I want a toy for the hobby shelf next year: a six-wheeled radio-controlled rover that drives across the floor, up the wall and over the ceiling, with its own handset. Buyers are teenagers and grown-ups who play indoors, and we'll mark it for ages 15 and up. Painted plaster, wallpaper and doors are all fair game. Ideally it goes from floor to wall to ceiling in one run. It should turn on the spot, climb at 0.3 m/s or better, and stop and stay put when the driver lets go. Plan on 100,000 sets a year.

To fit the box, the rover must stay within 165 x 130 x 70 mm and the handset within 200 x 220 x 55 mm. Keep the rover under 95 g, because it will come down on somebody's head sooner or later. It has to survive a 2.5 m drop from the ceiling onto a wooden floor. Run it from one 3.7 V lithium cell, charged from an ordinary USB-C lead in under three hours, and give me at least three minutes of wall driving per charge. The handset takes ordinary AA cells, up to 14.5 mm across and 50.5 mm long, and the user must be able to change them.

On making it: we have moulding, stamping, die casting, a machine shop and printers for samples. Our usual suppliers cover turned and headed parts, springs, extrusions, wire, sheet metal, rubber and foam, circuit boards, motors and batteries. Pick whatever suits.

## Design

## What the wall and ceiling ask

I budget 83 g for the rover: cell 14, thrust motors 18, drive motors 3.5, wheels 13, chassis and rails 14, cage 7, electronics 6, small parts 7. 

- **Wall:** friction alone carries 0.81 N. At 118 gf of pressing force the wheels need a friction of 83 / 118 = 0.7.
- **Tipping:** with the mass centre taken 30 mm off the wall, weight peels with 24 N·mm. The pressing force holds with 1.16 N x 50 mm = 58 N·mm.
- **Ceiling:** anything above 83 gf holds it. The 118 estimated for a wall is more than that, so the propellers run slower here; still to be tested.
- **Climbing torque:** 0.814 N / 2 x 23.5 mm = 9.6 mNm a side.

## How it sticks, and how it drives

| Choice | Taken | Rejected, and why |
|---|---|---|
| Pressing force | Propellers blowing away from the surface | Suction skirt: halfway round a corner, at 45°, the middle axle stands 83 mm from the corner, so the skirt vents. Magnets: plaster isn't magnetic |
| Rotors | Two of 73 mm, opposite hands, discs overlapping | One between the wheels: at the full 130 mm width it reaches about 89 mm, with 6,200 mm² of disc against 8,100, and its torque is unopposed. Two of 62 mm, not overlapping: 16% more ideal power |
| Driven wheels | All six | One pair: a third of the pressing force does the climbing, so friction must be 2.1 |
| Steering | One motor a side | Steered axles: more joints, and no turn on the spot |

Spreading the hubs to 74 mm would also avoid the overlap within the length limit. It adds 11 mm of structure for the thrust to carry. I keep them 63 mm apart and run the front propeller 6 mm lower.

The tyres are 47 mm on axles 50 mm apart. They stand 1 mm ahead of the nose, so they meet a wall first.

## Thrust and heat

Each propeller sits directly on a 10 x 25 mm coreless motor. My estimate is 62 gf each at 25,400 rpm on a wall, and 76 gf at 28,200 rpm for the seconds that a corner takes. Deck and cage cost a tenth and the near wall returns a twentieth, which leaves about 118 and 144 gf in all.

At 62 gf, ideal air power is 4.7 W and shaft power is 2.8 mNm x 2,660 rad/s = 7.4 W. That efficiency of 64% is good for so small a propeller and must be tested.

The torque needed is 2.8 mNm, and 3.4 at full power, against the motor's rated 3.7.

A motor loses 4.1 W on a wall. At an estimated 15 K/W it settles near 87 °C in a 25 °C room. So the motor tubes have two long windows in their outer halves, and the chassis is nylon rather than ABS. Bare metal that hot burns a finger, so six bars cross each window and leave slots 2.2 mm high. A hard fingertip of 12 mm would sink 0.1 mm into a slot, and the metal lies 0.7 mm behind the bars' face; soft skin sinks further, so that must be tried. The bars cover 27% of the windows. If all the heat left there, 15 K/W would become 20.5 and the motor would reach 109 °C, so its temperature has to be tested, and the bars' too. The supplier must first say what heat the motor bears; if it runs hotter, the windows must grow or the power come down.

## Three wheels from one small motor

Each wheel carries a 58-tooth ring. A 14-tooth pinion between two wheels meshes with both, so two pinions link a side. A 6 x 15 mm motor drives one of them through two more stages: 45/9 x 44/9 x 58/14 = 101 to 1.

- At stall: 0.6 mNm x 101 x 60% = 36 mNm.
- At 160 rpm: 13 mNm, against the 9.6 needed.
- With the cell sagging to 3.2 V under load, it still climbs at about 150 rpm, or 0.37 m/s.
- Turning on the floor at a friction of 1.0 scrubs four wheels: 4 x 0.136 N x 50 / 103 x 23.5 = 6 mNm a side.

The train can be driven backwards. To stay put on a wall, the controller reads a tilt sensor and feeds the motor: 9.6 / 101 = 0.095 mNm, about 0.07 A.

Bearings have 0.1 mm of play. With modules of 0.3 and 0.4 that matters, so the larger gears have long teeth, and a dowel and a peg locate each gear cover.

## Light walls that survive a fall

Most nylon walls are 0.65 mm and the cage is 0.7 mm. The sponge tyres stand outermost at front and rear; at the sides the wheels' outer lips stand 0.8 mm beyond them. A cup on each stub axle surrounds the wheel hub with 0.2 mm to spare, so a blow passes to the rail and not only to the 1.5 mm pin. The cell lies between foam tape and a foam pad.

## A handset that stops when released

Two rocking sticks, one for each side, match the drive. Each works two push switches and is centred by two springs. I prefer switches to potentiometers because a released stick opens both contacts and needs no calibrated centre. A shoulder key selects climbing without moving the thumbs. Four AA cells lie side by side under a sleeve held by one screw.

## Pieces and processes

At 100,000 sets, tooling is justified for every shaped piece.

| Pieces | Material | Process | What it asks of the shape |
|---|---|---|---|
| Chassis, belly cover, rails, gear covers, motor caps, propellers | PA6 | Injection moulding | Draft; motor windows formed by slides |
| Cage, grille, nose strip, wheels | PP | Injection moulding | Side holes lie along the slides |
| Tyres | Foam | Moulded | At least 3 mm thick |
| Wheel pinions, cluster gears, motor pinions, rockers | Acetal | Injection moulding | Gates off the tooth flanks |
| Output gears | PA6 | Injection moulding | Gate on the hub |
| Pins, output shafts | Steel C10C | Cold heading, knurled | Plain stepped rounds |
| Handset shells, sleeve, caps, knob, key | ABS | Injection moulding | 1.8 to 2 mm shell and sleeve walls |
| Battery contacts | Phosphor bronze | Stamping | One 0.2 mm strip |
| Centring springs | Stainless 304 | Coiled | – |
| Boards | FR4 | Etched, soldered | 0.8 mm thick in the rover |

Bought in: motors, a 550 mAh cell with protection and thermistor, plugs, switches, USB-C socket, dowels, screws, foam pad and tape.

## Wires

Fifteen short leads in five plugs join the cell and four motors to the board. None crosses a moving joint. The cell's supply runs through three red and three black leads, because a corner draws 11 A and each contact then carries 11 / 3 = 3.7 A. Two for each pole would carry 5.5 A each, which leaves no margin, even for seconds: contacts never share a current quite evenly, and one can overheat beside the cell. The eight-way plug must be rated for at least 4.5 A a contact.

## Building and opening it

1. Fill each rail with dowel, motor and reduction gears, close it with its cover, then fit the two wheel pinions outside.
2. Push the thrust motors into the chassis from below and screw on their caps.
3. Screw on the rails, tape in the cell, fit the board, and plug in the cell last.
4. Fit belly cover, propellers, cage with nose strip, grille, then wheels.
5. Lay the handset's front shell on its face, drop in rockers, springs and key, and lower the back onto them.

Two screws open the belly to reach the board and plugs. The grille unhooks to reach the propellers.

## Check against the brief

| Target | Verdict |
|---|---|
| Rover 165 x 130 x 70 mm | Met: 147 x 114 x 61 |
| Handset 200 x 220 x 55 mm | Met: 180 x 195 x 48 with a stick pushed over |
| Rover under 95 g | To be weighed: 83 g by estimate, which leaves 12 g for the guards |
| 0.3 m/s up a wall | Met by calculation: 0.37 |
| Turn on the spot | Met by calculation on the floor: 6 mNm a side, or 15 with the propellers pressing as on a wall, against 36 at stall; to be tested on a wall |
| Stop and stay put | To be tested; on a wall it needs power |
| Hold on walls | To be tested; needs a friction of 0.7, or 0.6 at full power, so glossy doors are doubtful. If it slips on them, the tyres need a grippier sponge or the rover more thrust |
| Floor to ceiling in one run | Missed on smooth walls: the upper corner needs a friction of about 1.05, which sponge reaches only on clean, matt surfaces. The guards will raise that figure, so the corner must be tried with them on. More thrust would take larger motors and a heavier cell: if matt walls still work, is that enough for you? |
| Three minutes on a wall | To be tested: 0.55 Ah / 7.7 A = 4.3 minutes at best; I count on 3.5 |
| USB-C charge under three hours | To be tested: 0.55 Ah / 0.3 A = 1.8 h plus the taper; charging waits while the cell is hot |
| One 3.7 V cell; AA cells changed by the user | Met: one lithium cell; behind one screw, each AA cell has room 14.7 mm deep, 15.2 wide and 56 long, sprung contacts included, for 14.5 x 50.5 |
| 2.5 m drop | To be tested |
| Ages 15 and up | Missed, and the marking alone doesn't mend it: a finger can reach the blades between the bars and from below. A jammed propeller is switched off, but only after it has struck. The grille needs closer bars and the rotors a guard below; thrust, mass, grip, running time and motor heat must then be worked out again |

The main trade-off is mass against thrust. Every gram saved lowers the friction that the wall must offer.

The model that follows still lacks the guards for the blades, and the bars over the motors are untried. Both hold up its release, so please order no tooling before the guards are drawn and both are tested.

design.py (build123d, millimetres) builds the pieces and their assembly, and ends with product, the parts list, where each made piece names the folder of its shop programs. Its other words: bodies: what moves as one, the first standing still; joins: how the copies of a body hold; joints: a tree, each at 0 in the pose drawn; stops: copies that meet at the end of a range; couples: gears, screws, belts and cables; followers: pushed along until they touch; springs: their two ends; cables: drawn only; order: each copy with the way it comes from, and how far; show: about six seconds of the product at work; stands: false if it is held, hung or bolted down; yearly: how many are made in a year; spec: the ratings, loads, sizes and flows of such a product; drives: what moves each axis. Part 1 of 3:

FILE: design.py
"""Six-wheeled wall-climbing toy rover with its handset.

Two propellers blow air out through the top and press the wheels onto floor, wall or ceiling.
Each wheel is its own final gear; one motor drives the three wheels of a side.
The nose points to -y, so +x is the rover's left.
"""

from functools import cache
from math import acos, atan2, cos, degrees, hypot, pi, radians, sin, sqrt, tan

from build123d import *


DRAFT, SHUT_OFF = 0.6, 3.5  # the lean of walls, and of edges where a mould's halves shut on each other
SKIN = 0.65  # nylon walls of the rover
SMALL_SCREW, SMALL_PILOT, SMALL_CLEAR, SMALL_BOSS = 1.4, 1.1, 1.6, 3.0
SHORT_SCREW, LONG_SCREW = 5, 9

# Wheels
TYRE_D, WHEELBASE = 47, 50
AXLE_Z = TYRE_D / 2
WHEEL_X, WHEEL_W = 43.3, 13.5
DRUM_R, DRUM_BORE_R = 20.5, 19.75  # the tyre is 3 mm thick, the least at which sponge fills its mould
LIP_R, LIP_T, MOUTH_ROUND, FLANGE_R, FLANGE_T, RING_BORE_R, RING_W = 21.9, 0.8, 0.8, 21.2, 0.7, 18.6, 3
TYRE_FROM = RING_W + FLANGE_T
TYRE_W = WHEEL_W - TYRE_FROM - LIP_T
TRACK = 2 * (WHEEL_X + TYRE_FROM) + TYRE_W
TYRE_SHOULDER, PIT_GROUPS = 1.5, 12
PITS = [(3, 40, 1.1, 0.5), (8.5, 22, 0.8, 0.35), (14, 48, 1, 0.45), (20.5, 26, 1.2, 0.55), (27, 35, 0.8, 0.4)]  # degrees round the wheel and round the shoulder, radius, depth
TYRE_GRIP = 0.04  # on the radius
RING_PADS, RING_PAD_D = 8, 2  # ejector pads inside the toothed ring
DRUM_HOLES, DRUM_HOLE = 18, (6.3, 4.4)
SPOKES, SPOKE_GAP, SPOKE_W, SPOKE_T = 4, 3.9, 1.25, 1.1
DISH = [(RING_BORE_R, TYRE_FROM), (10, 8.8), (2.2, 11.6)]  # outer face of the spokes: radius, height
HUB_R, HUB_FROM, HUB_TO = 1.7, 3.6, 11.6
SPOKE_ANGLES = (45, 25, 60)  # front, middle, rear
PIN_D, PIN_KNURL, PIN_FLOOR = 1.5, 3.2, 0.8  # each pin is pressed down to the floor of its seat, which sets the end play
PIN_L, PIN_HEAD, PIN_HEAD_H = 12, 3, 0.9
IDLER_PIN_L, IDLER_HEAD, IDLER_HEAD_H = 7, 2.4, 0.8
RUN_PLAY, PIN_SEAT, END_PLAY = 0.1, 1.42, 0.2  # the bearings' play on the diameter is as fine as the teeth
RUN_BORE = PIN_D + RUN_PLAY

# Gear train, 101 to 1: module, teeth, profile shift and addendum.
# The fine teeth are long: with all bearing play taken up, each mesh keeps a contact ratio of 1.2.
RING_GEAR = (0.7, 58, -0.2, 1)
WHEEL_PINION = (0.7, 14, 0.2, 1)
OUTPUT_GEAR, CLUSTER_PINION = (0.4, 44, -0.35, 1.1), (0.4, 9, 0.35, 0.9)
CLUSTER_GEAR, MOTOR_PINION = (0.3, 45, -0.35, 1.1), (0.3, 9, 0.35, 0.9)
BACKLASH, PRESSURE_ANGLE = 0.2, 20  # backlash in modules
PINION_W, PINION_HUB, GEAR_HUB_D = 2.1, 3.2, 3.4  # the teeth stay 0.9 clear of the wheels' flanges
SHAFT_D, COLLAR_D, SHAFT_FROM = 1.7, 2.2, -0.6
DOWEL_D, DOWEL_L = 1, 5
GEAR_FROM, GEAR_TO = 0.85, 4.3  # heights above the rail's inner face
CLUSTER_FROM, CLUSTER_W, OUTPUT_FROM, OUTPUT_W = 1, 1.1, 2.9, 1.2
MOTOR_PINION_FROM, MOTOR_PINION_W = 0.4, 1.85
DRIVE_D, DRIVE_L, DRIVE_SHAFT, DRIVE_SHAFT_L, DRIVE_SOCKET = 6, 15, 0.8, 3.5, 6  # coreless motor 6 x 15
CAN_FIT, DOWEL_FIT, CRUSH_FIT = 0.07, 0.01, 0.09  # interference of plain seats, and of ribs that crush


def centres(a, b):
    return a[0] * (a[1] + b[1]) / 2


def polar(r, angle, about=(0, 0)):
    return about[0] + r * cos(radians(angle)), about[1] + r * sin(radians(angle))


# Side rails, seen from outside on the left: x runs to the tail, y up from the axles, z outward
RAIL_X, RAIL_R, RAIL_DEPTH, RAIL_WALL = 37, 6, 4.5, 0.8
AXLES = [(k * WHEELBASE, 0) for k in (-1, 0, 1)]
PINION_RISE = sqrt(centres(RING_GEAR, WHEEL_PINION) ** 2 - (WHEELBASE / 2) ** 2)
IDLER_AT, OUTPUT_AT = (-WHEELBASE / 2, PINION_RISE), (WHEELBASE / 2, PINION_RISE)
CLUSTER_AT = (OUTPUT_AT[0] - sqrt(centres(OUTPUT_GEAR, CLUSTER_PINION) ** 2 - PINION_RISE**2), 0)
MOTOR_AT = polar(centres(CLUSTER_GEAR, MOTOR_PINION), -45, CLUSTER_AT)
GEAR_CASE = [(OUTPUT_AT, 10.3), (CLUSTER_AT, 8.2), (MOTOR_AT, 4.4)]  # centre and outside radius of each hump
WHEEL_FACE = WHEEL_X - RAIL_X
SHAFT_TO = WHEEL_FACE + PINION_HUB - 0.2
STUB_TO, STUB_CUP = WHEEL_FACE + HUB_FROM - END_PLAY, 5.6
PIN_AT, IDLER_PIN_AT = WHEEL_FACE + HUB_TO + END_PLAY, WHEEL_FACE + PINION_HUB + END_PLAY  # under the heads
STUB_CORE, IDLER_CORE = PIN_AT - PIN_L - PIN_FLOOR, IDLER_PIN_AT - IDLER_PIN_L - PIN_FLOOR
EAR_RISE, EYE_DROP, EAR_D, EAR_NECK, EAR_T = 10, 8, 5, 4.2, 1.2
RAIL_SCREW, SHARED_SCREW, COVER_SCREW = (-12, 3.7), (4.9, 4.1), (37.2, -2.5)
RAIL_PEG, COVER_PEG, COVER_PEG_D = (-4.5, -1.5), (36, 1.2), 1.2
RAIL_SLOTS = [((-41, 0), 9), ((-32, -1.8), 5), ((-15.5, -1.8), 15), ((43, 1.5), 6)]  # centre, length

# Chassis
DECK_Z, DECK_HALF, SKIRT_Z, ARM_HALF = 30, 15.5, 20, 5
VENT_PITCH, VENT_W, VENT_L, VENT_Y, VENTS = 4.6, 2, 9.5, 6.8, 9
END_VENTS, END_VENT_L = 2, 6  # shorter, beside the board's posts
ROTOR_Y = 31.5  # the tyres stand 1 mm ahead of nose and tail, and so meet a wall first
PODS = {-1: 14, 1: 20}  # underside of the front and of the rear motor tube; the propeller discs overlap
POD_H, POD_R, POD_SCREW, POD_FIN, POD_BLEND = 26.2, 6, 7.2, 7.8, 1
POD_RIB, POD_GRIP, POD_RIBS = 1.2, 2.5, (90, 210, 330)
POD_SILL, POD_LINTEL, POD_POST, POD_JAMB = 3, 24, 2.2, 0.75  # windows in each tube's outer half
POD_SLOTS, POD_SLOT = 7, 2.2  # bars divide each window into slots, too low for a finger to reach the hot can
THRUST_D, THRUST_L, THRUST_SHAFT, THRUST_SHAFT_L = 10, 25, 1, 6  # coreless motor 10 x 25
CAP_T, FOOT_R, FOOT_H, FOOT_GAP, FOOT_BORE_R = 0.8, 7.4, 3.9, 3.6, 2.6
CAP_SPIGOT, CAP_SLOT = 0.5, 3.2
CAN_TOP = CAP_SPIGOT + THRUST_L
POSTS, POST_D, POST_SPIGOT = [(side * 24.8, side * 11.2) for side in (-1, 1)], 3.7, 2.4
CELL_SIZE, TAPE_SIZE = (42, 25, 8), (30, 12, 0.5)
BOARD_SIZE, BOARD_CORNER, BOARD_Z = (56, 29, 0.8), 1.5, 18.3
BELLY_Z, BELLY_HALF, SPINE_H, MOTOR_STOP_L = 14.2, 29.2, 1.8, 3.1

# Parts of the rover's board, in the board's own x, y and angle: it hangs parts down, so its x is the rover's -x
CELL_SOCKET, USB_AT, SLIDE_AT, AERIAL_PAD = (23.4, 1.9, 90), (-17, -12.3, 0), (13.2, -11.6, 0), (-25.6, -1.1)
THRUST_SOCKETS = {end: (0, end * 9.9, 90 + end * 90) for end in (-1, 1)}
DRIVE_SOCKETS = {side: (-side * 11, 11.2, 180) for side in (1, -1)}
LAMPS, CHARGE_LAMP = [(-4 * VENT_PITCH, -6), (2 * VENT_PITCH, 2.6), (4 * VENT_PITCH, -6)], (-2 * VENT_PITCH, -10.5)  # each over an opening of the belly cover
SLIDE_SIZE, SLIDER_W, SLIDER_H, SLIDE_THROW = (9, 3.6, 3.5), 1.5, 5.5, 2  # C&K JS slide switch; its slider stands 1.4 out of the belly cover
USB_SIZE, USB_MOUTH = (8.94, 6.8, 3.26), (8.34, 2.56)  # USB Type-C socket; its mouth is level with the belly cover's wall

# Connectors: ways, pitch, width beyond the end contacts, height, and the mouth and back from the footprint's origin
CELL_CONNECTOR, THRUST_CONNECTOR = ((ways, 2, 6, 2, -4.2, 3) for ways in (8, 2))  # Molex Pico-Lock 2.0
SMALL_CONNECTOR = (2, 1, 3, 2.9, -2.6, 1.7)  # JST SH
SOCKET_WALL, PLUG_OUT = 0.3, 1.6

# Propellers
PROP_R, PROP_HUB_D, PROP_HUB_H, PROP_GAP = 36.5, 4.6, 6, 1.5
BLADE_T, BLADE_LAND, CAMBER = 0.8, 0.45, 0.028  # thick in the middle and at the edges
BLADE_TWIST = [(0.5, 24, 3.5), (9, 20, 5.3), (18, 13.5, 5.8), (28, 9, 4.4), (38, 6.5, 3)]  # radius, blade angle, half width of the section
BLADE_EDGE = [(1, 1.7), (6, 3.9), (12, 5.4), (19, 4.8), (27, 3.5), (33, 2.5)]  # radius, half chord
PROP_ANGLES = {-1: 25, 1: 0}

# Cage
CAGE_R, CAGE_WALL, CREASE_Z, RIM_Z, HEM_Z, ARCH_Z = 40, 0.7, 53, 59.3, 29.7, 36.5
RIM_R, CAGE_DRAFT = 32.5, 1.2
WINDOW_IN, WINDOW_OUT, WINDOW_STEP, SIDE_WINDOWS = 35, 39.1, 18, 6
WINDOWS = [(10.4, 5.6), (4.8, 9.2)]  # width at the foot and at the head, in turn
SLOT_H, TAIL_SLIDE, NOSE_SLIDE = 3, 52, 55
SLOTS = {  # height: from and to, measured round the band from the nose
    49: [(45.5, 52), (55, 61.5), (64.5, 77), (80, 83), (86, 92), (95, 107), (110, 113), (116, 128), (131, 137), (140, 152), (155, 166), (169, 183)],
    43: [(48, 54), (57.5, 70.5), (73, 76), (79.5, 85.5), (89, 101), (104, 107), (110, 129), (132, 141), (144, 152), (155, 166), (169, 183)],
    37: [(39, 43), (47, 59), (63, 66), (69.5, 76), (79, 91), (94, 97), (100, 106.5), (131.5, 137.5), (140, 143)],
}
SLIT_H, MIDDLE_SLIT, SIDE_SLIT = 1, ((-11.5, 43.5), (11.5, 43.5)), ((15.3, 43.6), (30, 44.1))  # x and height of each end
STRIP_T, STRIP_TOP, STRIP_FOOT, STRIP_TIP, TIP_LAND = 0.75, 44.7, 40.7, (35, 45.6), 0.7
STRIP_CHEEK = [(21, STRIP_FOOT), (28.5, 39.4), (32.7, 41.4)]  # the lower edge dips before it sweeps up to the tip
STRIP_PEGS, STRIP_PEG_Z, STRIP_PEG_D, STAKE_D, STAKE_H = (-26, 0, 26), 41.6, 1.3, 2.4, 0.55
GRILLE_R, GRILLE_T, GRILLE_DOME, BAR_W, BAR_T = 34, 1.3, 0.6, 1.3, 1.1
CAGE_GATES, GATE_POCKET = [(side * (RIM_R + 0.6), side * ROTOR_Y / 2) for side in (1, -1)], (4, 2.6, 0.55)  # the grille's ring is hollowed over the gates' scars
HOOK_W, HOOK_T, HOOK_Z, BARB_W, BARB = 4.4, 0.8, 55.6, 2.4, 0.55
HOOK_R = WINDOW_IN + 0.15
GRILLE_TOP, GRILLE_PARTING = RIM_Z + GRILLE_T, RIM_Z + 0.6
BARB_Z = CREASE_Z + CAGE_R - WINDOW_IN - CAGE_WALL * sqrt(2) - 0.1

# Handset, seen from the front: x to the right, y up from the sleeve's seam, z out of the face
SET_W, SET_T, SET_EDGE, SET_WALL = 180, 34, 16, 2
ROOT_ROUND = 1  # inside corners
SLEEVE_H, SLEEVE_CORNER, SLEEVE_WALL, SLEEVE_CHAMFER = 75, 40, 1.8, 0.4
ROOF_Y, ROOF_SLOPE, ROOF_EDGE, LOOP_ROUND, LOOP_SLOPE_Y = 78, 10.5, 1.2, 6.5, 84
LOOP_Y, LOOP_FOOT, LOOP_TIP, LOOP_BLEND, LOOP_BACK, LOOP_HOLE_Y, LOOP_BAR, LOOP_CROWN = 119.5, 9.3, 6, 8, 14, 92, 3.2, 5.5
SPIGOT_L, SPIGOT_IN, SPIGOT_LEAD, SLEEVE_LEAD = 10, 2.1, 1.5, 0.6
BIG_SCREW, BIG_SCREW_L, BIG_PILOT, BIG_CLEAR, BIG_BOSS = 2.6, 8, 2.1, 2.9, 5.4
SHELL_SCREWS = [(s * 66, y) for y in (8, 50) for s in (-1, 1)] + [(0, 82)]
SHELL_JOINT_Z, SLEEVE_SCREW = 5, (0, -6.2)
STICK_X, STICK_Y, PIVOT_Z, STICK_THROW = 48.5, 39, 7, 20
CAP_D, CAP_H, CAP_RISE, CAP_SOCKET = 30, 3.5, 16.5, 14
MOUND_IN, MOUND_R, MOUND_OUT, MOUND_H = 11, 15, 19, 0.9  # a low swell in the face round each stick
DOME_R, DOME_WALL, STALK_D, STALK_FLAT, STALK_TO = 12, 1.5, 5, 1.9, 17.3
TRUNNION_D, SADDLE_X, SADDLE_T, SADDLE_W = 3, 14, 1.6, 8
FACE_IN = SET_T / 2 - SET_WALL
TAB_L, TAB_W, TAB_T = 19, 8.4, 2.8
SPRING_Y, SPRING_D, SPRING_WIRE, SPRING_L, SPRING_FREE, SPRING_COILS, SPRING_PEG = 16.5, 5, 0.35, 17.5, 24, 9, 4.35  # the pegs grip the springs
CUP_H, CUP_LEAD = 3.3, 0.9
LOBE_Y, LOBE_Z, LOBE_R = 8, -0.5, 1.5
PUSH_W, PUSH_BODY, PUSH_H, PUSH_D, PUSH_TRAVEL, PUSH_Y = 5.8, 5, 9, 2.8, 2.3, 7.3  # momentary push switch 5.8 x 5.8 x 9
STICK_PUSH = 1.7  # at a stick's stop: 0.7 past closing and 0.6 short of the end, against a scatter of 0.4
TACT_W, TACT_BODY, TACT_REACH, TACT_D, TACT_TRAVEL, TACT_PINS = 7.4, 3.5, 3.3, 3.5, 1, 0.95  # right-angle tactile switch 6 x 6
KEY_PUSH = 0.95  # at the key's stop: 0.45 past closing
PANEL_Z = PIVOT_Z - LOBE_Y * sin(radians(STICK_THROW)) + LOBE_Z * cos(radians(STICK_THROW)) - LOBE_R + STICK_PUSH - PUSH_H
PANEL_T, PANEL_SCREWS = 1.6, [(s * x, y) for x, y in ((56.5, STICK_Y), (20, 50)) for s in (-1, 1)]
PANEL_SUPPLY = (7, 29.4)  # socket
PANEL_HALF = [(60.5, 26), (60.5, 52), (44.8, 52), (44.8, 60)]
KNOB_Y, KNOB_D, KNOB_TOP_D, KNOB_H, KNOB_FLUTES, KNOB_GAP = 38.5, 14.5, 12.6, 12, 36, 0.5
KNOB_FLANGE_D, KNOB_FLANGE_T, KNOB_PLAY = 17, 1.2, 0.3
KNOB_FOOT = -KNOB_GAP - SET_WALL - KNOB_PLAY - KNOB_FLANGE_T
ROTARY_SHAFT, ROTARY_FLAT, ROTARY_TO = 6, 1.5, 27  # 6 mm shaft flatted to 4.5
LAMP_Y, OFF_MARK_X = 52, 13.5
KEY_X, KEY_L, KEY_W, KEY_HIGH, KEY_LOW, KEY_FOOT, KEY_WALL = 61.5, 49, 16, 7.5, 5, -4.5, 1.5
KEY_PIVOT, KEY_PUSHER, KEY_PUSHER_Z, KEY_TIP_R = -58, -20.5, -9.5, 1  # a long arm: 6.3 N at the key's inner end, 2.8 N at its outer
ARM_W, ARM_T, ARM_WEB, KEY_PIN, KEY_REST, LUG_L, LUG_OUT = 6, 1.8, 1.8, 3.5, 8, 6, 1.6
LEDGE_AT, LEDGE_T, LEDGE_H = 14, 1.6, 4
AA_D, AA_L, AA_PITCH, AA_ROOM, TRAY_FLOOR, TRAY_RIM = 14.3, 50.3, 15.2, 56, 5, -9.4  # four AA cells, IEC R6
SCALLOP_L, SCALLOP_Z, POLE_MARK = 26, 1, (6, 1.4, 0.4)
KEEPER_GAP, KEEPER_T, KEEPER_END = 0.45, 1.2, -18  # ribs in the sleeve that keep the cells down
AA_XS = [(k - 1.5) * AA_PITCH for k in range(4)]
AA_Y, TRAY_W = -SPIGOT_L - AA_ROOM / 2, 4 * AA_PITCH + 1
CONTACT_T, CONTACT_H, CONTACT_SIDE, LEAF_W, LEAF_ROOT, LEAF_ANGLE, LEAF_R, LEAF_CUT = 0.2, TRAY_FLOOR - TRAY_RIM, 6, 6, 12.6, 20, 0.4, 0.6
TAG_W, TAG_L, LEAF_FREE, CONTACT_GROOVE = 2.4, 3.5, 6.5, 0.4
CONTACT_BARB = [(0, 0.8), (0.3, 2), (0, 2)]  # out from the edge, up from the foot
SET_AT, SET_TURN, SET_LEAN = (-148.7, -62.1), 66, 21.5

UP = (Align.CENTER, Align.CENTER, Align.MIN)
DOWN = (Align.CENTER, Align.CENTER, Align.MAX)


def level(z):
    return Plane.XY.offset(z)


def lean(height, angle=DRAFT):
    return height * tan(radians(angle))


def turned(points):
    """A solid of revolution about z from (radius, height) corners."""
    with BuildPart() as part:
        with BuildSketch(Plane.XZ):
            Polygon(*points, align=None)
        revolve(axis=Axis.Z)
    return part.part


def post(d, z0, z1):
    """A drafted round post that is d across at its tip z1; taken away, it is a drafted hole with its floor there."""
    return turned([(0, z0), (d / 2 + lean(abs(z1 - z0)), z0), (d / 2, z1), (0, z1)])


def rod(d, z0, z1):
    return turned([(0, z0), (d / 2, z0), (d / 2, z1), (0, z1)])


def seat(d, mouth, floor, lead=0.25):
    """A plain bore with a lead-in at its mouth."""
    step = lead if floor > mouth else -lead
    return turned([(0, mouth), (d / 2 + lead, mouth), (d / 2, mouth + step), (d / 2, floor), (0, floor)])


def crush_seat(d, mouth, floor, lead=0.25):
    """A bore for a motor's shaft of diameter d: four ribs bite it, and flow into the grooves between them without stretching the hub."""
    with BuildPart() as bore:
        for angle in (0, 90):
            Box(2 * d, 0.4 * d, 2 * floor, rotation=(0, 0, angle))
        add(rod(d + 0.12, mouth, floor), mode=Mode.INTERSECT)
        add(seat(d - CRUSH_FIT, mouth, floor, lead))
    return bore.part


# ---------------------------------------------------------------- gears


def teeth(gear, z=0):
    """Involute outline with a tooth on +x."""
    module, count, shift, addendum = gear
    pitch = module * count / 2
    base = pitch * cos(radians(PRESSURE_ANGLE))
    root, tip = pitch + module * (shift - 1.25), pitch + module * (shift + addendum)

    def half(r):
        rolled, at_pitch = acos(min(base / r, 1)), radians(PRESSURE_ANGLE)
        return degrees((pi / 2 + 2 * shift * tan(at_pitch) - BACKLASH / 2) / count + tan(at_pitch) - at_pitch - tan(rolled) + rolled)

    foot, step = max(base, root), 360 / count
    with BuildSketch(level(z)) as outline:
        with BuildLine():
            for k in range(count):
                for side in (-1, 1):
                    ThreePointArc(*[polar(r, k * step + side * half(r)) for r in (foot, (foot + tip) / 2, tip)])
                    if root < foot:
                        Line(*[polar(r, k * step + side * half(foot)) for r in (root, foot)])
                Line(polar(tip, k * step - half(tip)), polar(tip, k * step + half(tip)))
                Line(polar(root, k * step + half(foot)), polar(root, (k + 1) * step - half(foot)))
        make_face()
    return outline.sketch


def meshed(angle, gear, at, mate, mate_at, near=0):
    """The angle of the mate, next to `near`, at which a tooth of one stands in a gap of the other."""
    line, step = degrees(atan2(mate_at[1] - at[1], mate_at[0] - at[0])), 360 / mate[1]
    found = line + 180 + step / 2 + (line - angle) * gear[1] / mate[1]
    return found + round((near - found) / step) * step


def make_wheel_pinion():
    with BuildPart() as pinion:
        extrude(teeth(WHEEL_PINION), amount=PINION_W)
        add(turned([(GEAR_HUB_D / 2, 0), (3.3, 0), (3.3, 1), (GEAR_HUB_D / 2, 1)]), mode=Mode.SUBTRACT)
        add(rod(GEAR_HUB_D, PINION_W, PINION_HUB))
        add(seat(RUN_BORE, 0, PINION_HUB, 0.15), mode=Mode.SUBTRACT)
    return pinion.part


def make_output_gear():
    with BuildPart() as gear:
        extrude(teeth(OUTPUT_GEAR, OUTPUT_FROM), amount=OUTPUT_W)
        add(rod(GEAR_HUB_D, GEAR_FROM, GEAR_TO))
        with PolarLocations(4.7, 5):
            add(rod(3.8, GEAR_FROM, GEAR_TO), mode=Mode.SUBTRACT)
        add(seat(RUN_BORE, GEAR_TO, GEAR_FROM, 0.15), mode=Mode.SUBTRACT)
    return gear.part


def make_cluster_gear():
    with BuildPart() as gear:
        extrude(teeth(CLUSTER_GEAR, CLUSTER_FROM), amount=CLUSTER_W)
        extrude(teeth(CLUSTER_PINION, CLUSTER_FROM + CLUSTER_W), amount=GEAR_TO - CLUSTER_FROM - CLUSTER_W)
        with PolarLocations(4.2, 6):
            add(rod(2.2, CLUSTER_FROM, GEAR_TO), mode=Mode.SUBTRACT)
        add(seat(DOWEL_D + RUN_PLAY, CLUSTER_FROM, GEAR_TO, 0.15), mode=Mode.SUBTRACT)
    return gear.part


def make_motor_pinion():
    with BuildPart() as pinion:
        extrude(teeth(MOTOR_PINION), amount=MOTOR_PINION_W)
        add(crush_seat(DRIVE_SHAFT, 0, MOTOR_PINION_W, 0.15), mode=Mode.SUBTRACT)
    return pinion.part


def pin_profile(length, head, high):
    r = PIN_D / 2
    return [(0, -length), (r - 0.15, -length), (r, 0.3 - length), (r, 0), (head / 2, 0), (head / 2, high - 0.3), (head / 2 - 0.3, high), (0.6, high), (0.3, high - 0.25), (0, high - 0.25)]


PIN_PROFILE, IDLER_PIN_PROFILE = pin_profile(PIN_L, PIN_HEAD, PIN_HEAD_H), pin_profile(IDLER_PIN_L, IDLER_HEAD, IDLER_HEAD_H)
SHAFT_PROFILE = [(0, SHAFT_FROM), (SHAFT_D / 2 - 0.15, SHAFT_FROM), (SHAFT_D / 2, SHAFT_FROM + 0.3), (SHAFT_D / 2, GEAR_TO), (COLLAR_D / 2, GEAR_TO), (COLLAR_D / 2, WHEEL_FACE),
                 (SHAFT_D / 2, WHEEL_FACE), (SHAFT_D / 2, SHAFT_TO - 0.3), (SHAFT_D / 2 - 0.15, SHAFT_TO), (0, SHAFT_TO)]


def headed_pin(profile):
    """Knurled at its tip, where the rail grips it."""
    with BuildPart() as pin:
        with BuildSketch(Plane.XZ):
            Polygon(*profile, align=None)
        revolve(axis=Axis.Z)
    return pin.part


def make_stub_pin():
    return headed_pin(PIN_PROFILE)


def make_idler_pin():
    return headed_pin(IDLER_PIN_PROFILE)


def make_output_shaft():
    """Output gear and pinion are pressed over knurls up to the collar, which runs in the gear cover and sets the end play."""
    with BuildPart() as shaft:
        with BuildSketch(Plane.XZ):
            Polygon(*SHAFT_PROFILE, align=None)
        revolve(axis=Axis.Z)
    return shaft.part


# ---------------------------------------------------------------- wheels


def dish(drop):
    return [(r, z - drop) for r, z in DISH]


def drum_bore(z):
    return DRUM_BORE_R + lean(z - TYRE_FROM)


def make_wheel():
    """Runs straight on its steel pin: 0.03 MPa at 0.013 m/s, which polypropylene bears without a bush."""
    lip, bell = WHEEL_W - LIP_T, WHEEL_W - MOUTH_ROUND
    mouth = (drum_bore(bell) + MOUTH_ROUND + 0.02, WHEEL_W)
    with BuildPart() as wheel:
        with BuildSketch(Plane.XZ):
            with BuildLine():
                Polyline(DISH[0], (DRUM_BORE_R, TYRE_FROM), (drum_bore(bell), bell))
                TangentArc((drum_bore(bell), bell), mouth, tangent=(lean(1), 1))
                Polyline(mouth, (LIP_R, WHEEL_W), (LIP_R, lip), (DRUM_R, lip), (DRUM_R, TYRE_FROM), (FLANGE_R, TYRE_FROM), (FLANGE_R - lean(FLANGE_T), RING_W),
                         (RING_BORE_R + 0.5, RING_W), (RING_BORE_R + 0.5, 0), (RING_BORE_R + lean(RING_W), 0), dish(SPOKE_T)[0])
                ThreePointArc(*dish(SPOKE_T))
                Polyline(dish(SPOKE_T)[-1], (HUB_R + 0.1, HUB_TO - SPOKE_T), (HUB_R, HUB_FROM), (0, HUB_FROM), (0, HUB_TO), DISH[-1])
                ThreePointArc(*DISH)
            make_face()
        revolve(axis=Axis.Z)
        add(ring_gear())
        add(spoke_windows(), mode=Mode.SUBTRACT)
        with PolarLocations(RING_BORE_R - 0.1, RING_PADS, 180 / RING_PADS):
            add(post(RING_PAD_D, RING_W, 0))
        add(drum_holes(), mode=Mode.SUBTRACT)
        add(seat(RUN_BORE, HUB_TO, HUB_FROM, 0.15), mode=Mode.SUBTRACT)
    return wheel.part


def spoke_windows():
    with BuildPart() as windows:
        with BuildSketch(level(HUB_TO)) as shapes:
            Circle(RING_BORE_R - 0.3)
            for angle in (0, 90):
                Rectangle(2 * LIP_R, SPOKE_GAP + 2 * SPOKE_W, rotation=angle, mode=Mode.SUBTRACT)
            fillet(shapes.vertices(), 1.8)
            with PolarLocations(11.75, SPOKES):
                SlotOverall(12.9, SPOKE_GAP)
        extrude(amount=-HUB_TO, taper=-DRAFT)
    return windows.part


def ring_gear():
    with BuildPart() as ring:
        extrude(teeth(RING_GEAR, RING_W), amount=-RING_W, taper=DRAFT)
        add(rod(2 * RING_BORE_R + 0.5, 0, RING_W), mode=Mode.SUBTRACT)
    return ring.part


def drum_holes():
    """Each hole lies along the pull of the nearest of the mould's four slides"""
    with BuildPart() as holes:
        for k in range(DRUM_HOLES):
            angle = (k + 0.5) * 360 / DRUM_HOLES
            pull = 90 * round(angle / 90)
            with BuildSketch(Plane((*polar((DRUM_BORE_R + DRUM_R) / 2, angle), TYRE_FROM + TYRE_W / 2), x_dir=(0, 0, 1), z_dir=polar(1, pull))):
                Ellipse(DRUM_HOLE[0] / 2, DRUM_HOLE[1] / 2 * cos(radians(angle - pull)))
            extrude(amount=2.6, both=True)
    return holes.part


def make_tyre():
    """Soft natural-rubber sponge, stretched over the lip onto the drum. Its round shoulders are rough with pits, which repeat in groups"""
    with BuildPart() as tyre:
        with BuildSketch(Plane.XZ) as section:
            with Locations((DRUM_R - TYRE_GRIP, 0)):
                Rectangle(TYRE_D / 2 - DRUM_R + TYRE_GRIP, TYRE_W, align=(Align.MIN, Align.MIN))
            fillet(section.vertices().group_by(Axis.X)[-1], TYRE_SHOULDER)
        revolve(axis=Axis.Z)
        for side in (-1, 1):
            centre = (TYRE_D / 2 - TYRE_SHOULDER, TYRE_W / 2 + side * (TYRE_W / 2 - TYRE_SHOULDER))
            for turn, slant, r, depth in PITS:
                out, z = polar(TYRE_SHOULDER + r - depth, side * slant, centre)
                with Locations((0, 0, z)), PolarLocations(out, PIT_GROUPS, side * turn):
                    Sphere(r, rotation=(90, 0, 0), mode=Mode.SUBTRACT)
    return tyre.part


# ---------------------------------------------------------------- side rails


def rail_body(inset, z0, z1, gear_case=True, beam=True):
    """The rail's outside, or with an inset a room in it; it widens outward by the draft."""
    grow = lean(z0) - inset
    with BuildPart() as body:
        if beam:
            with BuildSketch(level(z0)):
                SlotCenterToCenter(2 * WHEELBASE, 2 * (RAIL_R + grow))
            extrude(amount=z1 - z0, taper=-DRAFT)
        for at, r in GEAR_CASE if gear_case else []:
            with Locations(at):
                add(post(2 * (r + grow), z1, z0))
    return body.part


def rail_channels():
    with BuildPart() as rooms:
        add(rail_body(RAIL_WALL, SKIN, RAIL_DEPTH, gear_case=False))
        for at, r in GEAR_CASE:
            with Locations(at):
                add(post(2 * r + 0.2, SKIN, RAIL_DEPTH), mode=Mode.SUBTRACT)
    return rooms.part


@cache
def make_left_rail():
    with BuildPart() as rail:
        add(rail_body(0, 0, RAIL_DEPTH))
        with BuildSketch(level(RAIL_DEPTH)):
            for x in (-WHEELBASE, WHEELBASE):
                with Locations((x, EAR_RISE), (x, -EYE_DROP)):
                    Circle(EAR_D / 2)
                with Locations((x, (EAR_RISE + RAIL_R - 1) / 2)):
                    Rectangle(EAR_NECK, EAR_RISE - RAIL_R + 1)
        extrude(amount=-EAR_T)
        add(rail_channels(), mode=Mode.SUBTRACT)
        add(rail_body(SKIN, SKIN, RAIL_DEPTH, beam=False), mode=Mode.SUBTRACT)

        # stub axles, cored from inboard; a cup at the tip shrouds the wheel's hub, and takes the blow off the pin in a fall
        with Locations(*AXLES):
            add(post(5.2, 0, STUB_TO + STUB_CUP))
            add(post(3.8, STUB_TO + STUB_CUP, STUB_TO), mode=Mode.SUBTRACT)
            add(post(3.9, 0, STUB_CORE), mode=Mode.SUBTRACT)
            add(seat(PIN_SEAT, STUB_TO, PIN_AT - PIN_L), mode=Mode.SUBTRACT)
        with Locations(IDLER_AT):
            add(post(3.2, 0, WHEEL_FACE - END_PLAY))
            add(rod(1.8, 0, IDLER_CORE), mode=Mode.SUBTRACT)
            add(seat(PIN_SEAT, WHEEL_FACE - END_PLAY, IDLER_PIN_AT - IDLER_PIN_L), mode=Mode.SUBTRACT)

        # gear bearings and the motor's socket
        with Locations(OUTPUT_AT):
            add(rod(3.5, 0, SHAFT_FROM))
            add(seat(SHAFT_D + RUN_PLAY, SKIN, SHAFT_FROM, 0.15), mode=Mode.SUBTRACT)
        with Locations(CLUSTER_AT):
            add(rod(2.6, SKIN, CLUSTER_FROM - 0.1))
            add(seat(DOWEL_D - DOWEL_FIT, CLUSTER_FROM - 0.1, 0, 0.1), mode=Mode.SUBTRACT)
        with Locations(MOTOR_AT):
            add(post(DRIVE_D + 2 * SKIN + 0.1, 0, -DRIVE_SOCKET))
            add(seat(DRIVE_D - CAN_FIT, -DRIVE_SOCKET, 0), mode=Mode.SUBTRACT)
            add(rod(4, 0, SKIN), mode=Mode.SUBTRACT)

        # screws, and the pegs that clock the cover on the rail and the rail on the chassis
        with Locations(COVER_PEG):
            add(post(2 * COVER_PEG_D, SKIN, RAIL_DEPTH))
            add(turned([(0, RAIL_DEPTH), (COVER_PEG_D / 2, RAIL_DEPTH), (COVER_PEG_D / 2, RAIL_DEPTH + SKIN), (COVER_PEG_D / 2 - 0.2, RAIL_DEPTH + SKIN + 0.3), (0, RAIL_DEPTH + SKIN + 0.3)]))
        with Locations(SHARED_SCREW, COVER_SCREW):
            add(post(SMALL_BOSS + 0.2, SKIN, RAIL_DEPTH))
        with Locations(COVER_SCREW):
            add(rod(SMALL_PILOT, 0, RAIL_DEPTH), mode=Mode.SUBTRACT)
        with Locations(RAIL_SCREW):
            add(rod(SMALL_BOSS + 0.2, SKIN, 2 * SKIN))
        with Locations(RAIL_SCREW, SHARED_SCREW, *[(x, y) for x in (-WHEELBASE, WHEELBASE) for y in (EAR_RISE, -EYE_DROP)]):
            add(rod(SMALL_CLEAR, 0, RAIL_DEPTH), mode=Mode.SUBTRACT)
        with Locations(RAIL_PEG):
            add(turned([(0, 0), (0.8, 0), (0.8, -1.1), (0.5, -1.4), (0, -1.4)]))

        # windows
        with BuildSketch():
            for at, length in RAIL_SLOTS:
                with Locations(at):
                    SlotOverall(length, 4)
            with Locations(*[polar(5.6, a, OUTPUT_AT) for a in (100, 5)]):
                Circle(2.8)
        extrude(amount=SKIN, mode=Mode.SUBTRACT)
    return rail.part


def make_right_rail():
    with BuildPart() as rail:
        add(make_left_rail())
        mirror(about=Plane.YZ, mode=Mode.REPLACE)
    return rail.part


@cache
def make_left_gear_cover():
    """Located by the dowel and a peg, so that its bearing keeps the gears' centres."""
    with BuildPart() as cover:
        with BuildSketch() as plate:
            for at, r in GEAR_CASE + [(SHARED_SCREW, 1.9), (COVER_SCREW, 1.9), (COVER_PEG, 2.2)]:
                with Locations(at):
                    Circle(r)
            for screw, hump in ((SHARED_SCREW, CLUSTER_AT), (COVER_SCREW, OUTPUT_AT)):
                SlotCenterPoint(((screw[0] + hump[0]) / 2, (screw[1] + hump[1]) / 2), screw, 3.6)
        extrude(amount=SKIN)
        with Locations(OUTPUT_AT):
            add(rod(COLLAR_D + RUN_PLAY + 2 * SKIN, SKIN, WHEEL_FACE - RAIL_DEPTH - END_PLAY))
            add(seat(COLLAR_D + RUN_PLAY, 0, 2, 0.15), mode=Mode.SUBTRACT)
        with Locations(CLUSTER_AT):  # the dowel is shut in between this cap and the chassis
            add(rod(DOWEL_D + 2 * SKIN + 0.1, SKIN, 2 * SKIN))
            add(seat(DOWEL_D + 0.02, 0, SKIN, 0.15), mode=Mode.SUBTRACT)
        with Locations(COVER_PEG):
            add(rod(COVER_PEG_D + 0.04, 0, SKIN), mode=Mode.SUBTRACT)
        with Locations(SHARED_SCREW, COVER_SCREW):
            add(rod(SMALL_CLEAR, 0, SKIN), mode=Mode.SUBTRACT)
    return cover.part


def make_right_gear_cover():
    with BuildPart() as cover:
        add(make_left_gear_cover())
        mirror(about=Plane.YZ, mode=Mode.REPLACE)
    return cover.part


def side_plane(side):
    return Plane((side * RAIL_X, 0, AXLE_Z), x_dir=(0, side, 0), z_dir=(side, 0, 0))


def on_side(side, at, z=0, angle=0):
    """A place on the left (1) or right (-1) rail."""
    return side_plane(side).location * Location((side * at[0], at[1], z), angle if side > 0 else 180 - angle)


# ---------------------------------------------------------------- chassis


def tray(inset, z0):
    """The deck with its skirt and both arms, from z0 up; with an inset, the room under it."""
    top = DECK_Z - inset
    with BuildPart() as body:
        with BuildSketch(level(top)):
            Rectangle(2 * (RAIL_X - inset + (-0.1 if inset else 1)), 2 * (DECK_HALF - inset))
            Rectangle(2 * (ARM_HALF - inset), 2 * (ROTOR_Y - (POD_R - 0.2 if inset else 0)))
        extrude(amount=z0 - top, taper=-DRAFT)
    return body.part


def under_arms():
    """What lies below the skirt and below the edges of the arms, of which the front one slopes down to its motor tube."""
    with BuildPart() as air:
        with BuildSketch(Plane.YZ):
            Polygon((-50, 0), (50, 0), (50, PODS[1]), (-DECK_HALF - 1, SKIRT_Z), (POD_R - ROTOR_Y, PODS[-1]), (-50, PODS[-1]), align=None)
        extrude(amount=50, both=True)
    return air.part


def on_pod(end, rise=0, angle=0, x=0):
    return Location((x, end * ROTOR_Y, PODS[end] + rise), angle)


def outward(end):
    """The foot of a motor tube, with y pointing away from the deck."""
    return on_pod(end, angle=90 - end * 90)


def can_bore():
    bore = THRUST_D / 2 + 0.05
    return turned([(0, 0), (bore + lean(CAN_TOP), 0), (bore, CAN_TOP), (2.5, CAN_TOP), (2.5, CAN_TOP + 1), (0, CAN_TOP + 1)])


def can_socket():
    """For a 10 x 25 can, pushed in from below between three crush ribs; the cap clamps it square against the lip."""
    rib = turned([(0, -2), (POD_RIB - lean(THRUST_L - POD_GRIP), CAP_SPIGOT + 1), (POD_RIB, CAN_TOP - POD_GRIP), (POD_RIB, CAN_TOP), (0, CAN_TOP)])
    with BuildPart() as socket:
        add(can_bore())
        with Locations(*[polar((THRUST_D - CRUSH_FIT) / 2 + POD_RIB, angle) for angle in POD_RIBS]):
            add(rib, mode=Mode.SUBTRACT)
    return socket.part


def pod_windows():
    """Two long windows let the propeller's draught reach the can, and the bars between their slots keep fingers off it."""
    pitch = (POD_LINTEL - POD_SILL - POD_SLOT) / (POD_SLOTS - 1)
    with BuildPart() as windows:
        with BuildSketch(Plane.XZ.offset(-POD_JAMB)):
            with Locations(*[(side * (POD_POST + POD_R) / 2, POD_SILL + POD_SLOT / 2 + k * pitch) for side in (-1, 1) for k in range(POD_SLOTS)]):
                RectangleRounded(POD_R, POD_SLOT, 0.8)
        extrude(amount=-POD_R, taper=-DRAFT)
    return windows.part


def pod_blend(end):
    """The fillet between a motor tube and the top of its arm."""
    r = POD_R - lean(DECK_Z + POD_BLEND - PODS[end]) - 0.02
    with BuildPart() as blend:
        with BuildSketch(Plane.XZ):
            with BuildLine():
                Polyline((r, DECK_Z + POD_BLEND), (r - 0.3, DECK_Z + POD_BLEND), (r - 0.3, DECK_Z - 0.3), (r + POD_BLEND, DECK_Z - 0.3), (r + POD_BLEND, DECK_Z + 0.02))
                RadiusArc((r + POD_BLEND, DECK_Z + 0.02), (r, DECK_Z + POD_BLEND), 1.2 * POD_BLEND)
            make_face()
        revolve(axis=Axis.Z)
        with Locations((0, -end * POD_R)):
            Box(2 * ARM_HALF - 0.1, 2 * POD_R, 100, mode=Mode.INTERSECT)
    return Location((0, end * ROTOR_Y)) * blend.part


def make_chassis():
    with BuildPart() as chassis:
        add(tray(0, PODS[-1]))
        Box(2 * RAIL_X, 100, 100, mode=Mode.INTERSECT)
        for end, foot in PODS.items():
            with Locations((0, end * ROTOR_Y)):
                add(post(2 * (POD_R - lean(POD_H)), foot, foot + POD_H))
            add(pod_blend(end))
            with Locations(outward(end)):
                add(pod_windows(), mode=Mode.SUBTRACT)
            with BuildSketch(level(foot + POD_H - 2)):
                with Locations((0, end * ROTOR_Y)):
                    Rectangle(2 * POD_FIN, SKIN)
            extrude(amount=2 - POD_H, taper=-DRAFT)
            with Locations(*[(side * POD_SCREW, end * ROTOR_Y) for side in (-1, 1)]):
                add(post(SMALL_BOSS + 0.4, foot, foot + SHORT_SCREW + SKIN))
        add(tray(SKIN, PODS[-1] - 1), mode=Mode.SUBTRACT)
        add(under_arms(), mode=Mode.SUBTRACT)

        # motor sockets
        for end, foot in PODS.items():
            with Locations(outward(end)):
                add(can_socket(), mode=Mode.SUBTRACT)
            with Locations(*[(side * POD_SCREW, end * ROTOR_Y) for side in (-1, 1)]):
                add(rod(SMALL_PILOT, foot, foot + SHORT_SCREW), mode=Mode.SUBTRACT)

        # posts whose spigots locate the board, bosses for the rails
        with Locations(*POSTS):
            add(post(POST_D, DECK_Z - SKIN, BOARD_Z + BOARD_SIZE[2]))
            add(turned([(0, BOARD_Z + 0.1), (POST_SPIGOT / 2 - 0.15, BOARD_Z + 0.1), (POST_SPIGOT / 2, BOARD_Z + 0.35), (POST_SPIGOT / 2, BOARD_Z + 1), (0, BOARD_Z + 1)]))
            add(rod(SMALL_PILOT, BOARD_Z, BOARD_Z + BOARD_SIZE[2] + 4.5), mode=Mode.SUBTRACT)
        for side in (-1, 1):
            for y, rise in (RAIL_SCREW, SHARED_SCREW):
                with BuildSketch(level(DECK_Z - SKIN)):
                    with Locations((side * (RAIL_X - 2.8), y)):
                        Rectangle(5.2, SMALL_BOSS)
                extrude(amount=AXLE_Z + rise - SMALL_BOSS / 2 - DECK_Z + SKIN, taper=1)
                with Locations(on_side(side, (y, rise))):
                    add(rod(SMALL_PILOT, 0, -4.6), mode=Mode.SUBTRACT)
            with Locations(on_side(side, RAIL_PEG)):
                add(rod(1.7, 0, -1.5), mode=Mode.SUBTRACT)

        with BuildSketch(level(DECK_Z)):
            with GridLocations(VENT_PITCH, 2 * VENT_Y, VENTS, 2):
                SlotOverall(VENT_L, VENT_W, rotation=90)
            with Locations(*[(side * (VENTS // 2 + k + 1) * VENT_PITCH, end * (VENT_Y - (VENT_L - END_VENT_L) / 2)) for side in (-1, 1) for end in (-1, 1) for k in range(END_VENTS)]):
                SlotOverall(END_VENT_L, VENT_W, rotation=90)
        extrude(amount=-1, mode=Mode.SUBTRACT)
    return chassis.part


def belly_body(inset):
    z0 = BELLY_Z + inset
    with BuildPart() as body:
        with BuildSketch(level(z0)):
            RectangleRounded(2 * (BELLY_HALF - inset), 2 * (DECK_HALF - inset), 2 - inset)
        extrude(amount=SKIRT_Z - z0, taper=-1)
    return body.part


def on_board(at):
    """A place on the parts' side of the rover's board."""
    return Location((0, 0, BOARD_Z)) * Rotation(0, 180, 0) * Location(at[:2], at[2])


def socket_width(connector):
    ways, pitch, beyond = connector[:3]
    return (ways - 1) * pitch + beyond


ROVER_SOCKETS = [(CELL_SOCKET, CELL_CONNECTOR), *[(at, THRUST_CONNECTOR) for at in THRUST_SOCKETS.values()], *[(at, SMALL_CONNECTOR) for at in DRIVE_SOCKETS.values()]]


def belly_notches():
    """Ways through the wall for the USB-C socket and the five plugs."""
    floor = BELLY_Z + SKIN + 0.05
    ways = [(USB_AT, USB_SIZE[0] + 0.6, -USB_SIZE[1] / 2)] + [(at, socket_width(connector), connector[4] - 1) for at, connector in ROVER_SOCKETS]
    with BuildPart() as notches:
        for at, width, reach in ways:
            wall = (on_board(at) * Location((0, reach))).position
            with BuildSketch(level(floor)):
                with Locations((wall.X, wall.Y)):
                    Rectangle(width, 3, rotation=at[2])
            extrude(amount=SKIRT_Z - floor, taper=-SHUT_OFF)
    return notches.part


def make_belly_cover():
    switch = on_board(SLIDE_AT).position
    with BuildPart() as cover:
        add(belly_body(0))
        add(belly_body(SKIN), mode=Mode.SUBTRACT)
        with BuildSketch(level(BELLY_Z)):
            for vent in GridLocations(VENT_PITCH, 2 * VENT_Y, VENTS, 2):
                beside_switch = vent.position.Y < 0 and abs(vent.position.X - switch.X) < SLIDE_SIZE[0] / 2 + VENT_W
                length = END_VENT_L if beside_switch else VENT_L + 1
                with Locations((vent.position.X, vent.position.Y + (VENT_L + 1 - length) / 2)):
                    SlotOverall(length, VENT_W + 0.6, rotation=90)
            with Locations((switch.X, switch.Y)):
                RectangleRounded(SLIDE_SIZE[0] + 1, SLIDE_SIZE[1] + 1, 0.5)
        extrude(amount=SKIN, mode=Mode.SUBTRACT)
        with Locations((0, 0, BELLY_Z)):
            Box(2 * (BELLY_HALF - 3), SKIN, SPINE_H, align=UP)

        # a fin behind each drive motor keeps it in its socket
        with BuildSketch(level(BELLY_Z)):
            with Locations(*[(side * (RAIL_X - DRIVE_L - 0.65), DECK_HALF - 0.3) for side in (-1, 1)]):
                Rectangle(0.8, MOTOR_STOP_L + 0.3, align=(Align.CENTER, Align.MIN))
        extrude(amount=SKIRT_Z - BELLY_Z, taper=-DRAFT)
        with Locations(*POSTS):
            add(post(4.5, BELLY_Z, BOARD_Z))
            add(post(3.1, BELLY_Z, BOARD_Z - CAP_T), mode=Mode.SUBTRACT)
            add(rod(SMALL_CLEAR, BELLY_Z, BOARD_Z), mode=Mode.SUBTRACT)
        add(belly_notches(), mode=Mode.SUBTRACT)
    return cover.part


def foot_legs(inset, z):
    """A section of four quarter-round legs, or with an inset the hollows in them."""
    with BuildSketch(level(z)) as legs:
        Circle(FOOT_R - inset)
        for angle in (0, 90):
            Rectangle(3 * FOOT_R, FOOT_GAP + 2 * inset, rotation=angle, mode=Mode.SUBTRACT)
        fillet(legs.vertices(), 1 - inset)
    return legs.sketch


def make_motor_cap():
    """An eared flange on four hollow legs, between which air reaches the motor's end.
    Its spigot enters the tube and bears on that end; the leads are laid into the slot from the side."""
    with BuildPart() as cap:
        with BuildSketch():
            Circle(FOOT_R + 0.1)
            SlotCenterToCenter(2 * POD_SCREW, SMALL_BOSS + 0.6)
        extrude(amount=-CAP_T)
        extrude(foot_legs(0, -CAP_T - FOOT_H), amount=FOOT_H, taper=-DRAFT)
        extrude(foot_legs(SKIN + lean(FOOT_H), -CAP_T), amount=-FOOT_H, taper=-DRAFT, mode=Mode.SUBTRACT)
        add(turned([(THRUST_D / 2 - 0.8, 0), (THRUST_D / 2 + 0.1, 0), (THRUST_D / 2 - 0.1, CAP_SPIGOT), (THRUST_D / 2 - 0.8, CAP_SPIGOT)]))
        with BuildSketch(level(-CAP_T)):
            Circle(FOOT_BORE_R)
            with Locations((0, -FOOT_R)):
                Rectangle(CAP_SLOT, 2 * FOOT_R)
            with Locations((-POD_SCREW, 0), (POD_SCREW, 0)):
                Circle(SMALL_CLEAR / 2)
        extrude(amount=CAP_T + CAP_SPIGOT, mode=Mode.SUBTRACT)
    return cap.part


def make_rover_board():
    with BuildPart() as board:
        with BuildSketch():
            RectangleRounded(*BOARD_SIZE[:2], BOARD_CORNER)
            with Locations(*[(-x, y) for x, y in POSTS]):
                Circle(POST_SPIGOT / 2 + 0.08, mode=Mode.SUBTRACT)
        extrude(amount=BOARD_SIZE[2])
    return board.part


# ---------------------------------------------------------------- propellers


def blade_slab(under=0.0):
    """A twisted, cambered slab along +x that thins toward the blade's edges; with `under`, what lies so far below its middle."""
    with BuildPart() as slab:
        for r, angle, half in BLADE_TWIST:
            ys, thick = (-6.6, -half, 0, half, 6.6), (BLADE_LAND - 0.05, BLADE_LAND, BLADE_T, BLADE_LAND, BLADE_LAND - 0.05)
            middle = [PROP_HUB_H / 2 - tan(radians(angle)) * y + CAMBER * y * y for y in ys]
            low = [(y, z - (under or t / 2)) for y, z, t in zip(ys, middle, thick)]
            high = [(y, z + (0 if under else t / 2)) for y, z, t in zip(ys, middle, thick)]
            with BuildSketch(Plane.YZ.offset(r)):
                with BuildLine():
                    Spline(*low)
                    Line(low[-1], high[-1])
                    Spline(*high[::-1])
                    Line(high[0], low[0])
                make_face()
        loft()
    return slab.part


def blade():
    with BuildPart() as one:
        with BuildSketch(level(-5)):
            with BuildLine():
                edge = Spline(*BLADE_EDGE, (PROP_R, 0), *[(r, -w) for r, w in BLADE_EDGE[::-1]])
                Line(edge @ 1, edge @ 0)
            make_face()
        extrude(amount=15)
        add(blade_slab(), mode=Mode.INTERSECT)
    return one.part


@cache
def make_rear_propeller():
    """Turns anticlockwise from above and blows upward."""
    with BuildPart() as propeller:
        add(post(PROP_HUB_D - 0.1, 0, PROP_HUB_H))
        fillet(propeller.edges().sort_by(Axis.Z)[-1], 1.2)
        with PolarLocations(0, 2):
            add(blade())
        add(crush_seat(THRUST_SHAFT, 0, THRUST_SHAFT_L - PROP_GAP), mode=Mode.SUBTRACT)
    return propeller.part


def make_front_propeller():
    """Turns clockwise from above and blows upward."""
    with BuildPart() as propeller:
        add(make_rear_propeller())
        mirror(about=Plane.XZ, mode=Mode.REPLACE)
    return propeller.part


# ---------------------------------------------------------------- cage


def oval(points):
    """A (radius, height) profile carried round both rotors."""
    with BuildPart() as body:
        for end in (-1, 1):
            with BuildSketch(Plane((0, end * ROTOR_Y, 0), x_dir=(end, 0, 0), z_dir=(0, -end, 0))) as profile:
                Polygon(*points, align=None)
            revolve(axis=Axis((0, end * ROTOR_Y, 0), (0, 0, 1)), revolution_arc=180)
            extrude(profile.sketch, amount=2 * ROTOR_Y, dir=(0, -end, 0))
    return body.part


def band_r(z):
    return CAGE_R + lean(CREASE_Z - z, CAGE_DRAFT)

def cage_room(z0):
    bend = CAGE_WALL * tan(radians(22.5))
    under_rim = RIM_Z - CAGE_WALL
    return oval([(0, z0), (band_r(z0) - CAGE_WALL, z0), (CAGE_R - CAGE_WALL, CREASE_Z - bend), (CAGE_R + CREASE_Z - RIM_Z - bend, under_rim), (0, under_rim)])


def round_band(run):
    """x and y on the left of the band, so far round from the nose."""
    quarter = CAGE_R * pi / 2
    if run < quarter:
        return polar(CAGE_R, degrees(run / CAGE_R) - 90, (0, -ROTOR_Y))
    if run < quarter + 2 * ROTOR_Y:
        return CAGE_R, run - quarter - ROTOR_Y
    return polar(CAGE_R, degrees((run - quarter - 2 * ROTOR_Y) / CAGE_R), (0, ROTOR_Y))


def window_places():
    """The 32 windows of the shoulder: a place whose x points outward, the window's kind, and whether a hook of the grille hangs in it."""
    places = []
    for end in (-1, 1):
        for k in range(-5, 6):
            places.append((Location((0, end * ROTOR_Y, 0), end * 90 + k * WINDOW_STEP), k % 2, abs(k) in (0, 2, 5)))
        for k in range(1, SIDE_WINDOWS):
            places.append((Location((0, ROTOR_Y * (2 * k / SIDE_WINDOWS - 1), 0), 90 - end * 90), (k + 1) % 2, k == SIDE_WINDOWS / 2))
    return places


def window(kind):
    foot, head = WINDOWS[kind]
    out = sqrt(WINDOW_OUT**2 - (foot / 2 - 1.5) ** 2)
    with BuildPart() as punch:
        with BuildSketch(level(CREASE_Z - 2)) as shape:
            Polygon((WINDOW_IN, -head / 2), (out, -foot / 2), (out, foot / 2), (WINDOW_IN, head / 2), align=None)
            fillet(shape.vertices(), 0.9)
        extrude(amount=10)
    return punch.part


def make_cage():
    tail_x = CAGE_R * sin(radians(TAIL_SLIDE))
    with BuildPart() as cage:
        add(oval([(RIM_R, HEM_Z), (band_r(HEM_Z), HEM_Z), (CAGE_R, CREASE_Z), (CAGE_R + CREASE_Z - RIM_Z, RIM_Z), (RIM_R, RIM_Z)]))
        for side in (-1, 1):
            with Locations(*[on_side(side, (y, EAR_RISE)) for y in (-WHEELBASE, WHEELBASE)]):
                add(post(SMALL_BOSS, -3, RAIL_DEPTH - EAR_T))
                add(rod(SMALL_PILOT, -3, RAIL_DEPTH), mode=Mode.SUBTRACT)
        add(cage_room(HEM_Z - 1), mode=Mode.SUBTRACT)

        # the hem rises at nose and tail, and over the gear cases
        with BuildSketch(Plane.YZ):
            for end in (-1, 1):
                with BuildLine():
                    ThreePointArc((end * 65, ARCH_Z), (end * 58.5, 34.4), (end * 53, HEM_Z))
                    Polyline((end * 53, HEM_Z), (end * 53, 20), (end * 80, 20), (end * 80, ARCH_Z), (end * 65, ARCH_Z))
                make_face()
            for (y, rise), r in GEAR_CASE[:2]:
                with Locations((y, AXLE_Z + rise)):
                    Circle(r + 0.3)
        extrude(amount=50, both=True, mode=Mode.SUBTRACT)

        punches = [window(kind) for kind in (0, 1)]
        add([place * punches[kind] for place, kind, _ in window_places()], mode=Mode.SUBTRACT)

        # slots lie along the slide that forms them
        slots = [(z, round_band(a), round_band(b)) for z, row in SLOTS.items() for a, b in row]
        with BuildSketch(Plane.YZ):
            for z, a, b in slots:
                if a[1] < 0 or a[0] > tail_x:
                    with Locations(((a[1] + b[1]) / 2, z)):
                        RectangleRounded(b[1] - a[1], SLOT_H, min(SLOT_H, b[1] - a[1]) / 2 - 0.05)
        extrude(amount=50, both=True, mode=Mode.SUBTRACT)
        with BuildSketch(Plane.XZ):
            for z, a, b in slots:
                if a[1] > 0 and a[0] <= tail_x:
                    with Locations(*[(side * (a[0] + b[0]) / 2, z) for side in (-1, 1)]):
                        SlotOverall(a[0] - b[0], SLOT_H)
        extrude(amount=-80, mode=Mode.SUBTRACT)
        with BuildSketch(Plane.XZ):
            with Locations(*[(x, STRIP_PEG_Z) for x in STRIP_PEGS]):
                Circle(STRIP_PEG_D / 2 + 0.06)
        extrude(amount=80, mode=Mode.SUBTRACT)
        add(nose_slits(), mode=Mode.SUBTRACT)
    return cage.part


def nose_slits():
    """Three slits through the strip and the band behind it."""
    with BuildPart() as slits:
        with BuildSketch(Plane.XZ.offset(ROTOR_Y)):
            for (x0, z0), (x1, z1) in (MIDDLE_SLIT, SIDE_SLIT):
                with Locations(((x0 + x1) / 2, (z0 + z1) / 2)):
                    RectangleRounded(x1 - x0, SLIT_H, 0.3, rotation=degrees(atan2(z1 - z0, x1 - x0)))
            mirror(about=Plane.YZ)
        extrude(amount=CAGE_R + 5)
    return slits.part


def nose_skin(inner, outer):
    """A skin round the front rotor, between two distances from the band's outside."""
    with BuildPart() as skin:
        with Locations((0, -ROTOR_Y)):
            add(turned([(band_r(35) + inner, 35), (band_r(35) + outer, 35), (band_r(50) + outer, 50), (band_r(50) + inner, 50)]))
    return skin.part


def strip_pegs(d, inner, outer):
    with BuildPart() as pegs:
        with BuildSketch(Plane.XZ.offset(ROTOR_Y)):
            with Locations(*[(x, STRIP_PEG_Z) for x in STRIP_PEGS]):
                Circle(d / 2)
        extrude(amount=CAGE_R + 5)
        add(nose_skin(inner, outer), mode=Mode.INTERSECT)
    return pegs.part


def pegged_strip(proud):
    """The strip with pegs that stand so far out of the cage's inside."""
    with BuildPart() as strip:
        with BuildSketch(Plane.XZ.offset(ROTOR_Y)):
            with BuildLine():
                under_tip = (STRIP_TIP[0], STRIP_TIP[1] - TIP_LAND)
                Polyline((0, STRIP_TOP), (0, STRIP_FOOT), STRIP_CHEEK[0])
                Spline(*STRIP_CHEEK, under_tip, tangents=((1, 0), (1, 2)))
                Line(under_tip, STRIP_TIP)
                TangentArc((0, STRIP_TOP), STRIP_TIP, tangent=(1, 0))
            make_face()
            mirror(about=Plane.YZ)
        extrude(amount=CAGE_R + 5)
        add(nose_skin(0, STRIP_T), mode=Mode.INTERSECT)
        add(nose_slits(), mode=Mode.SUBTRACT)
        add(strip_pegs(STRIP_PEG_D, -CAGE_WALL - proud, STRIP_T / 2))
    return strip.part


def make_nose_strip():
    """Its three pegs are heat-staked inside the cage."""
    with BuildPart() as strip:
        add(pegged_strip(STAKE_H / 2))
        add(strip_pegs(STAKE_D, -CAGE_WALL - STAKE_H, -CAGE_WALL))
    return strip.part


def grille_skin(below, above):
    """A low roof over the rotors, between two heights from the middle of the bars."""
    z = GRILLE_TOP - BAR_T / 2 - 0.1
    return oval([(0, z + GRILLE_DOME - below), (RIM_R + 0.5, z - below), (RIM_R + 0.5, z + above), (0, z + GRILLE_DOME + above)])


def hook_eye(outward=0.0):
    """The room over a barb, up through the hook's bridge."""
    with BuildPart() as eye:
        with BuildSketch(Plane.XZ):
            Polygon((GRILLE_R + 0.1, GRILLE_TOP + 1), (GRILLE_R + 0.1, BARB_Z), (HOOK_R + outward, BARB_Z), (HOOK_R + outward + 0.05, GRILLE_TOP + 1), align=None)
        extrude(amount=BARB_W / 2, both=True)
    return eye.part
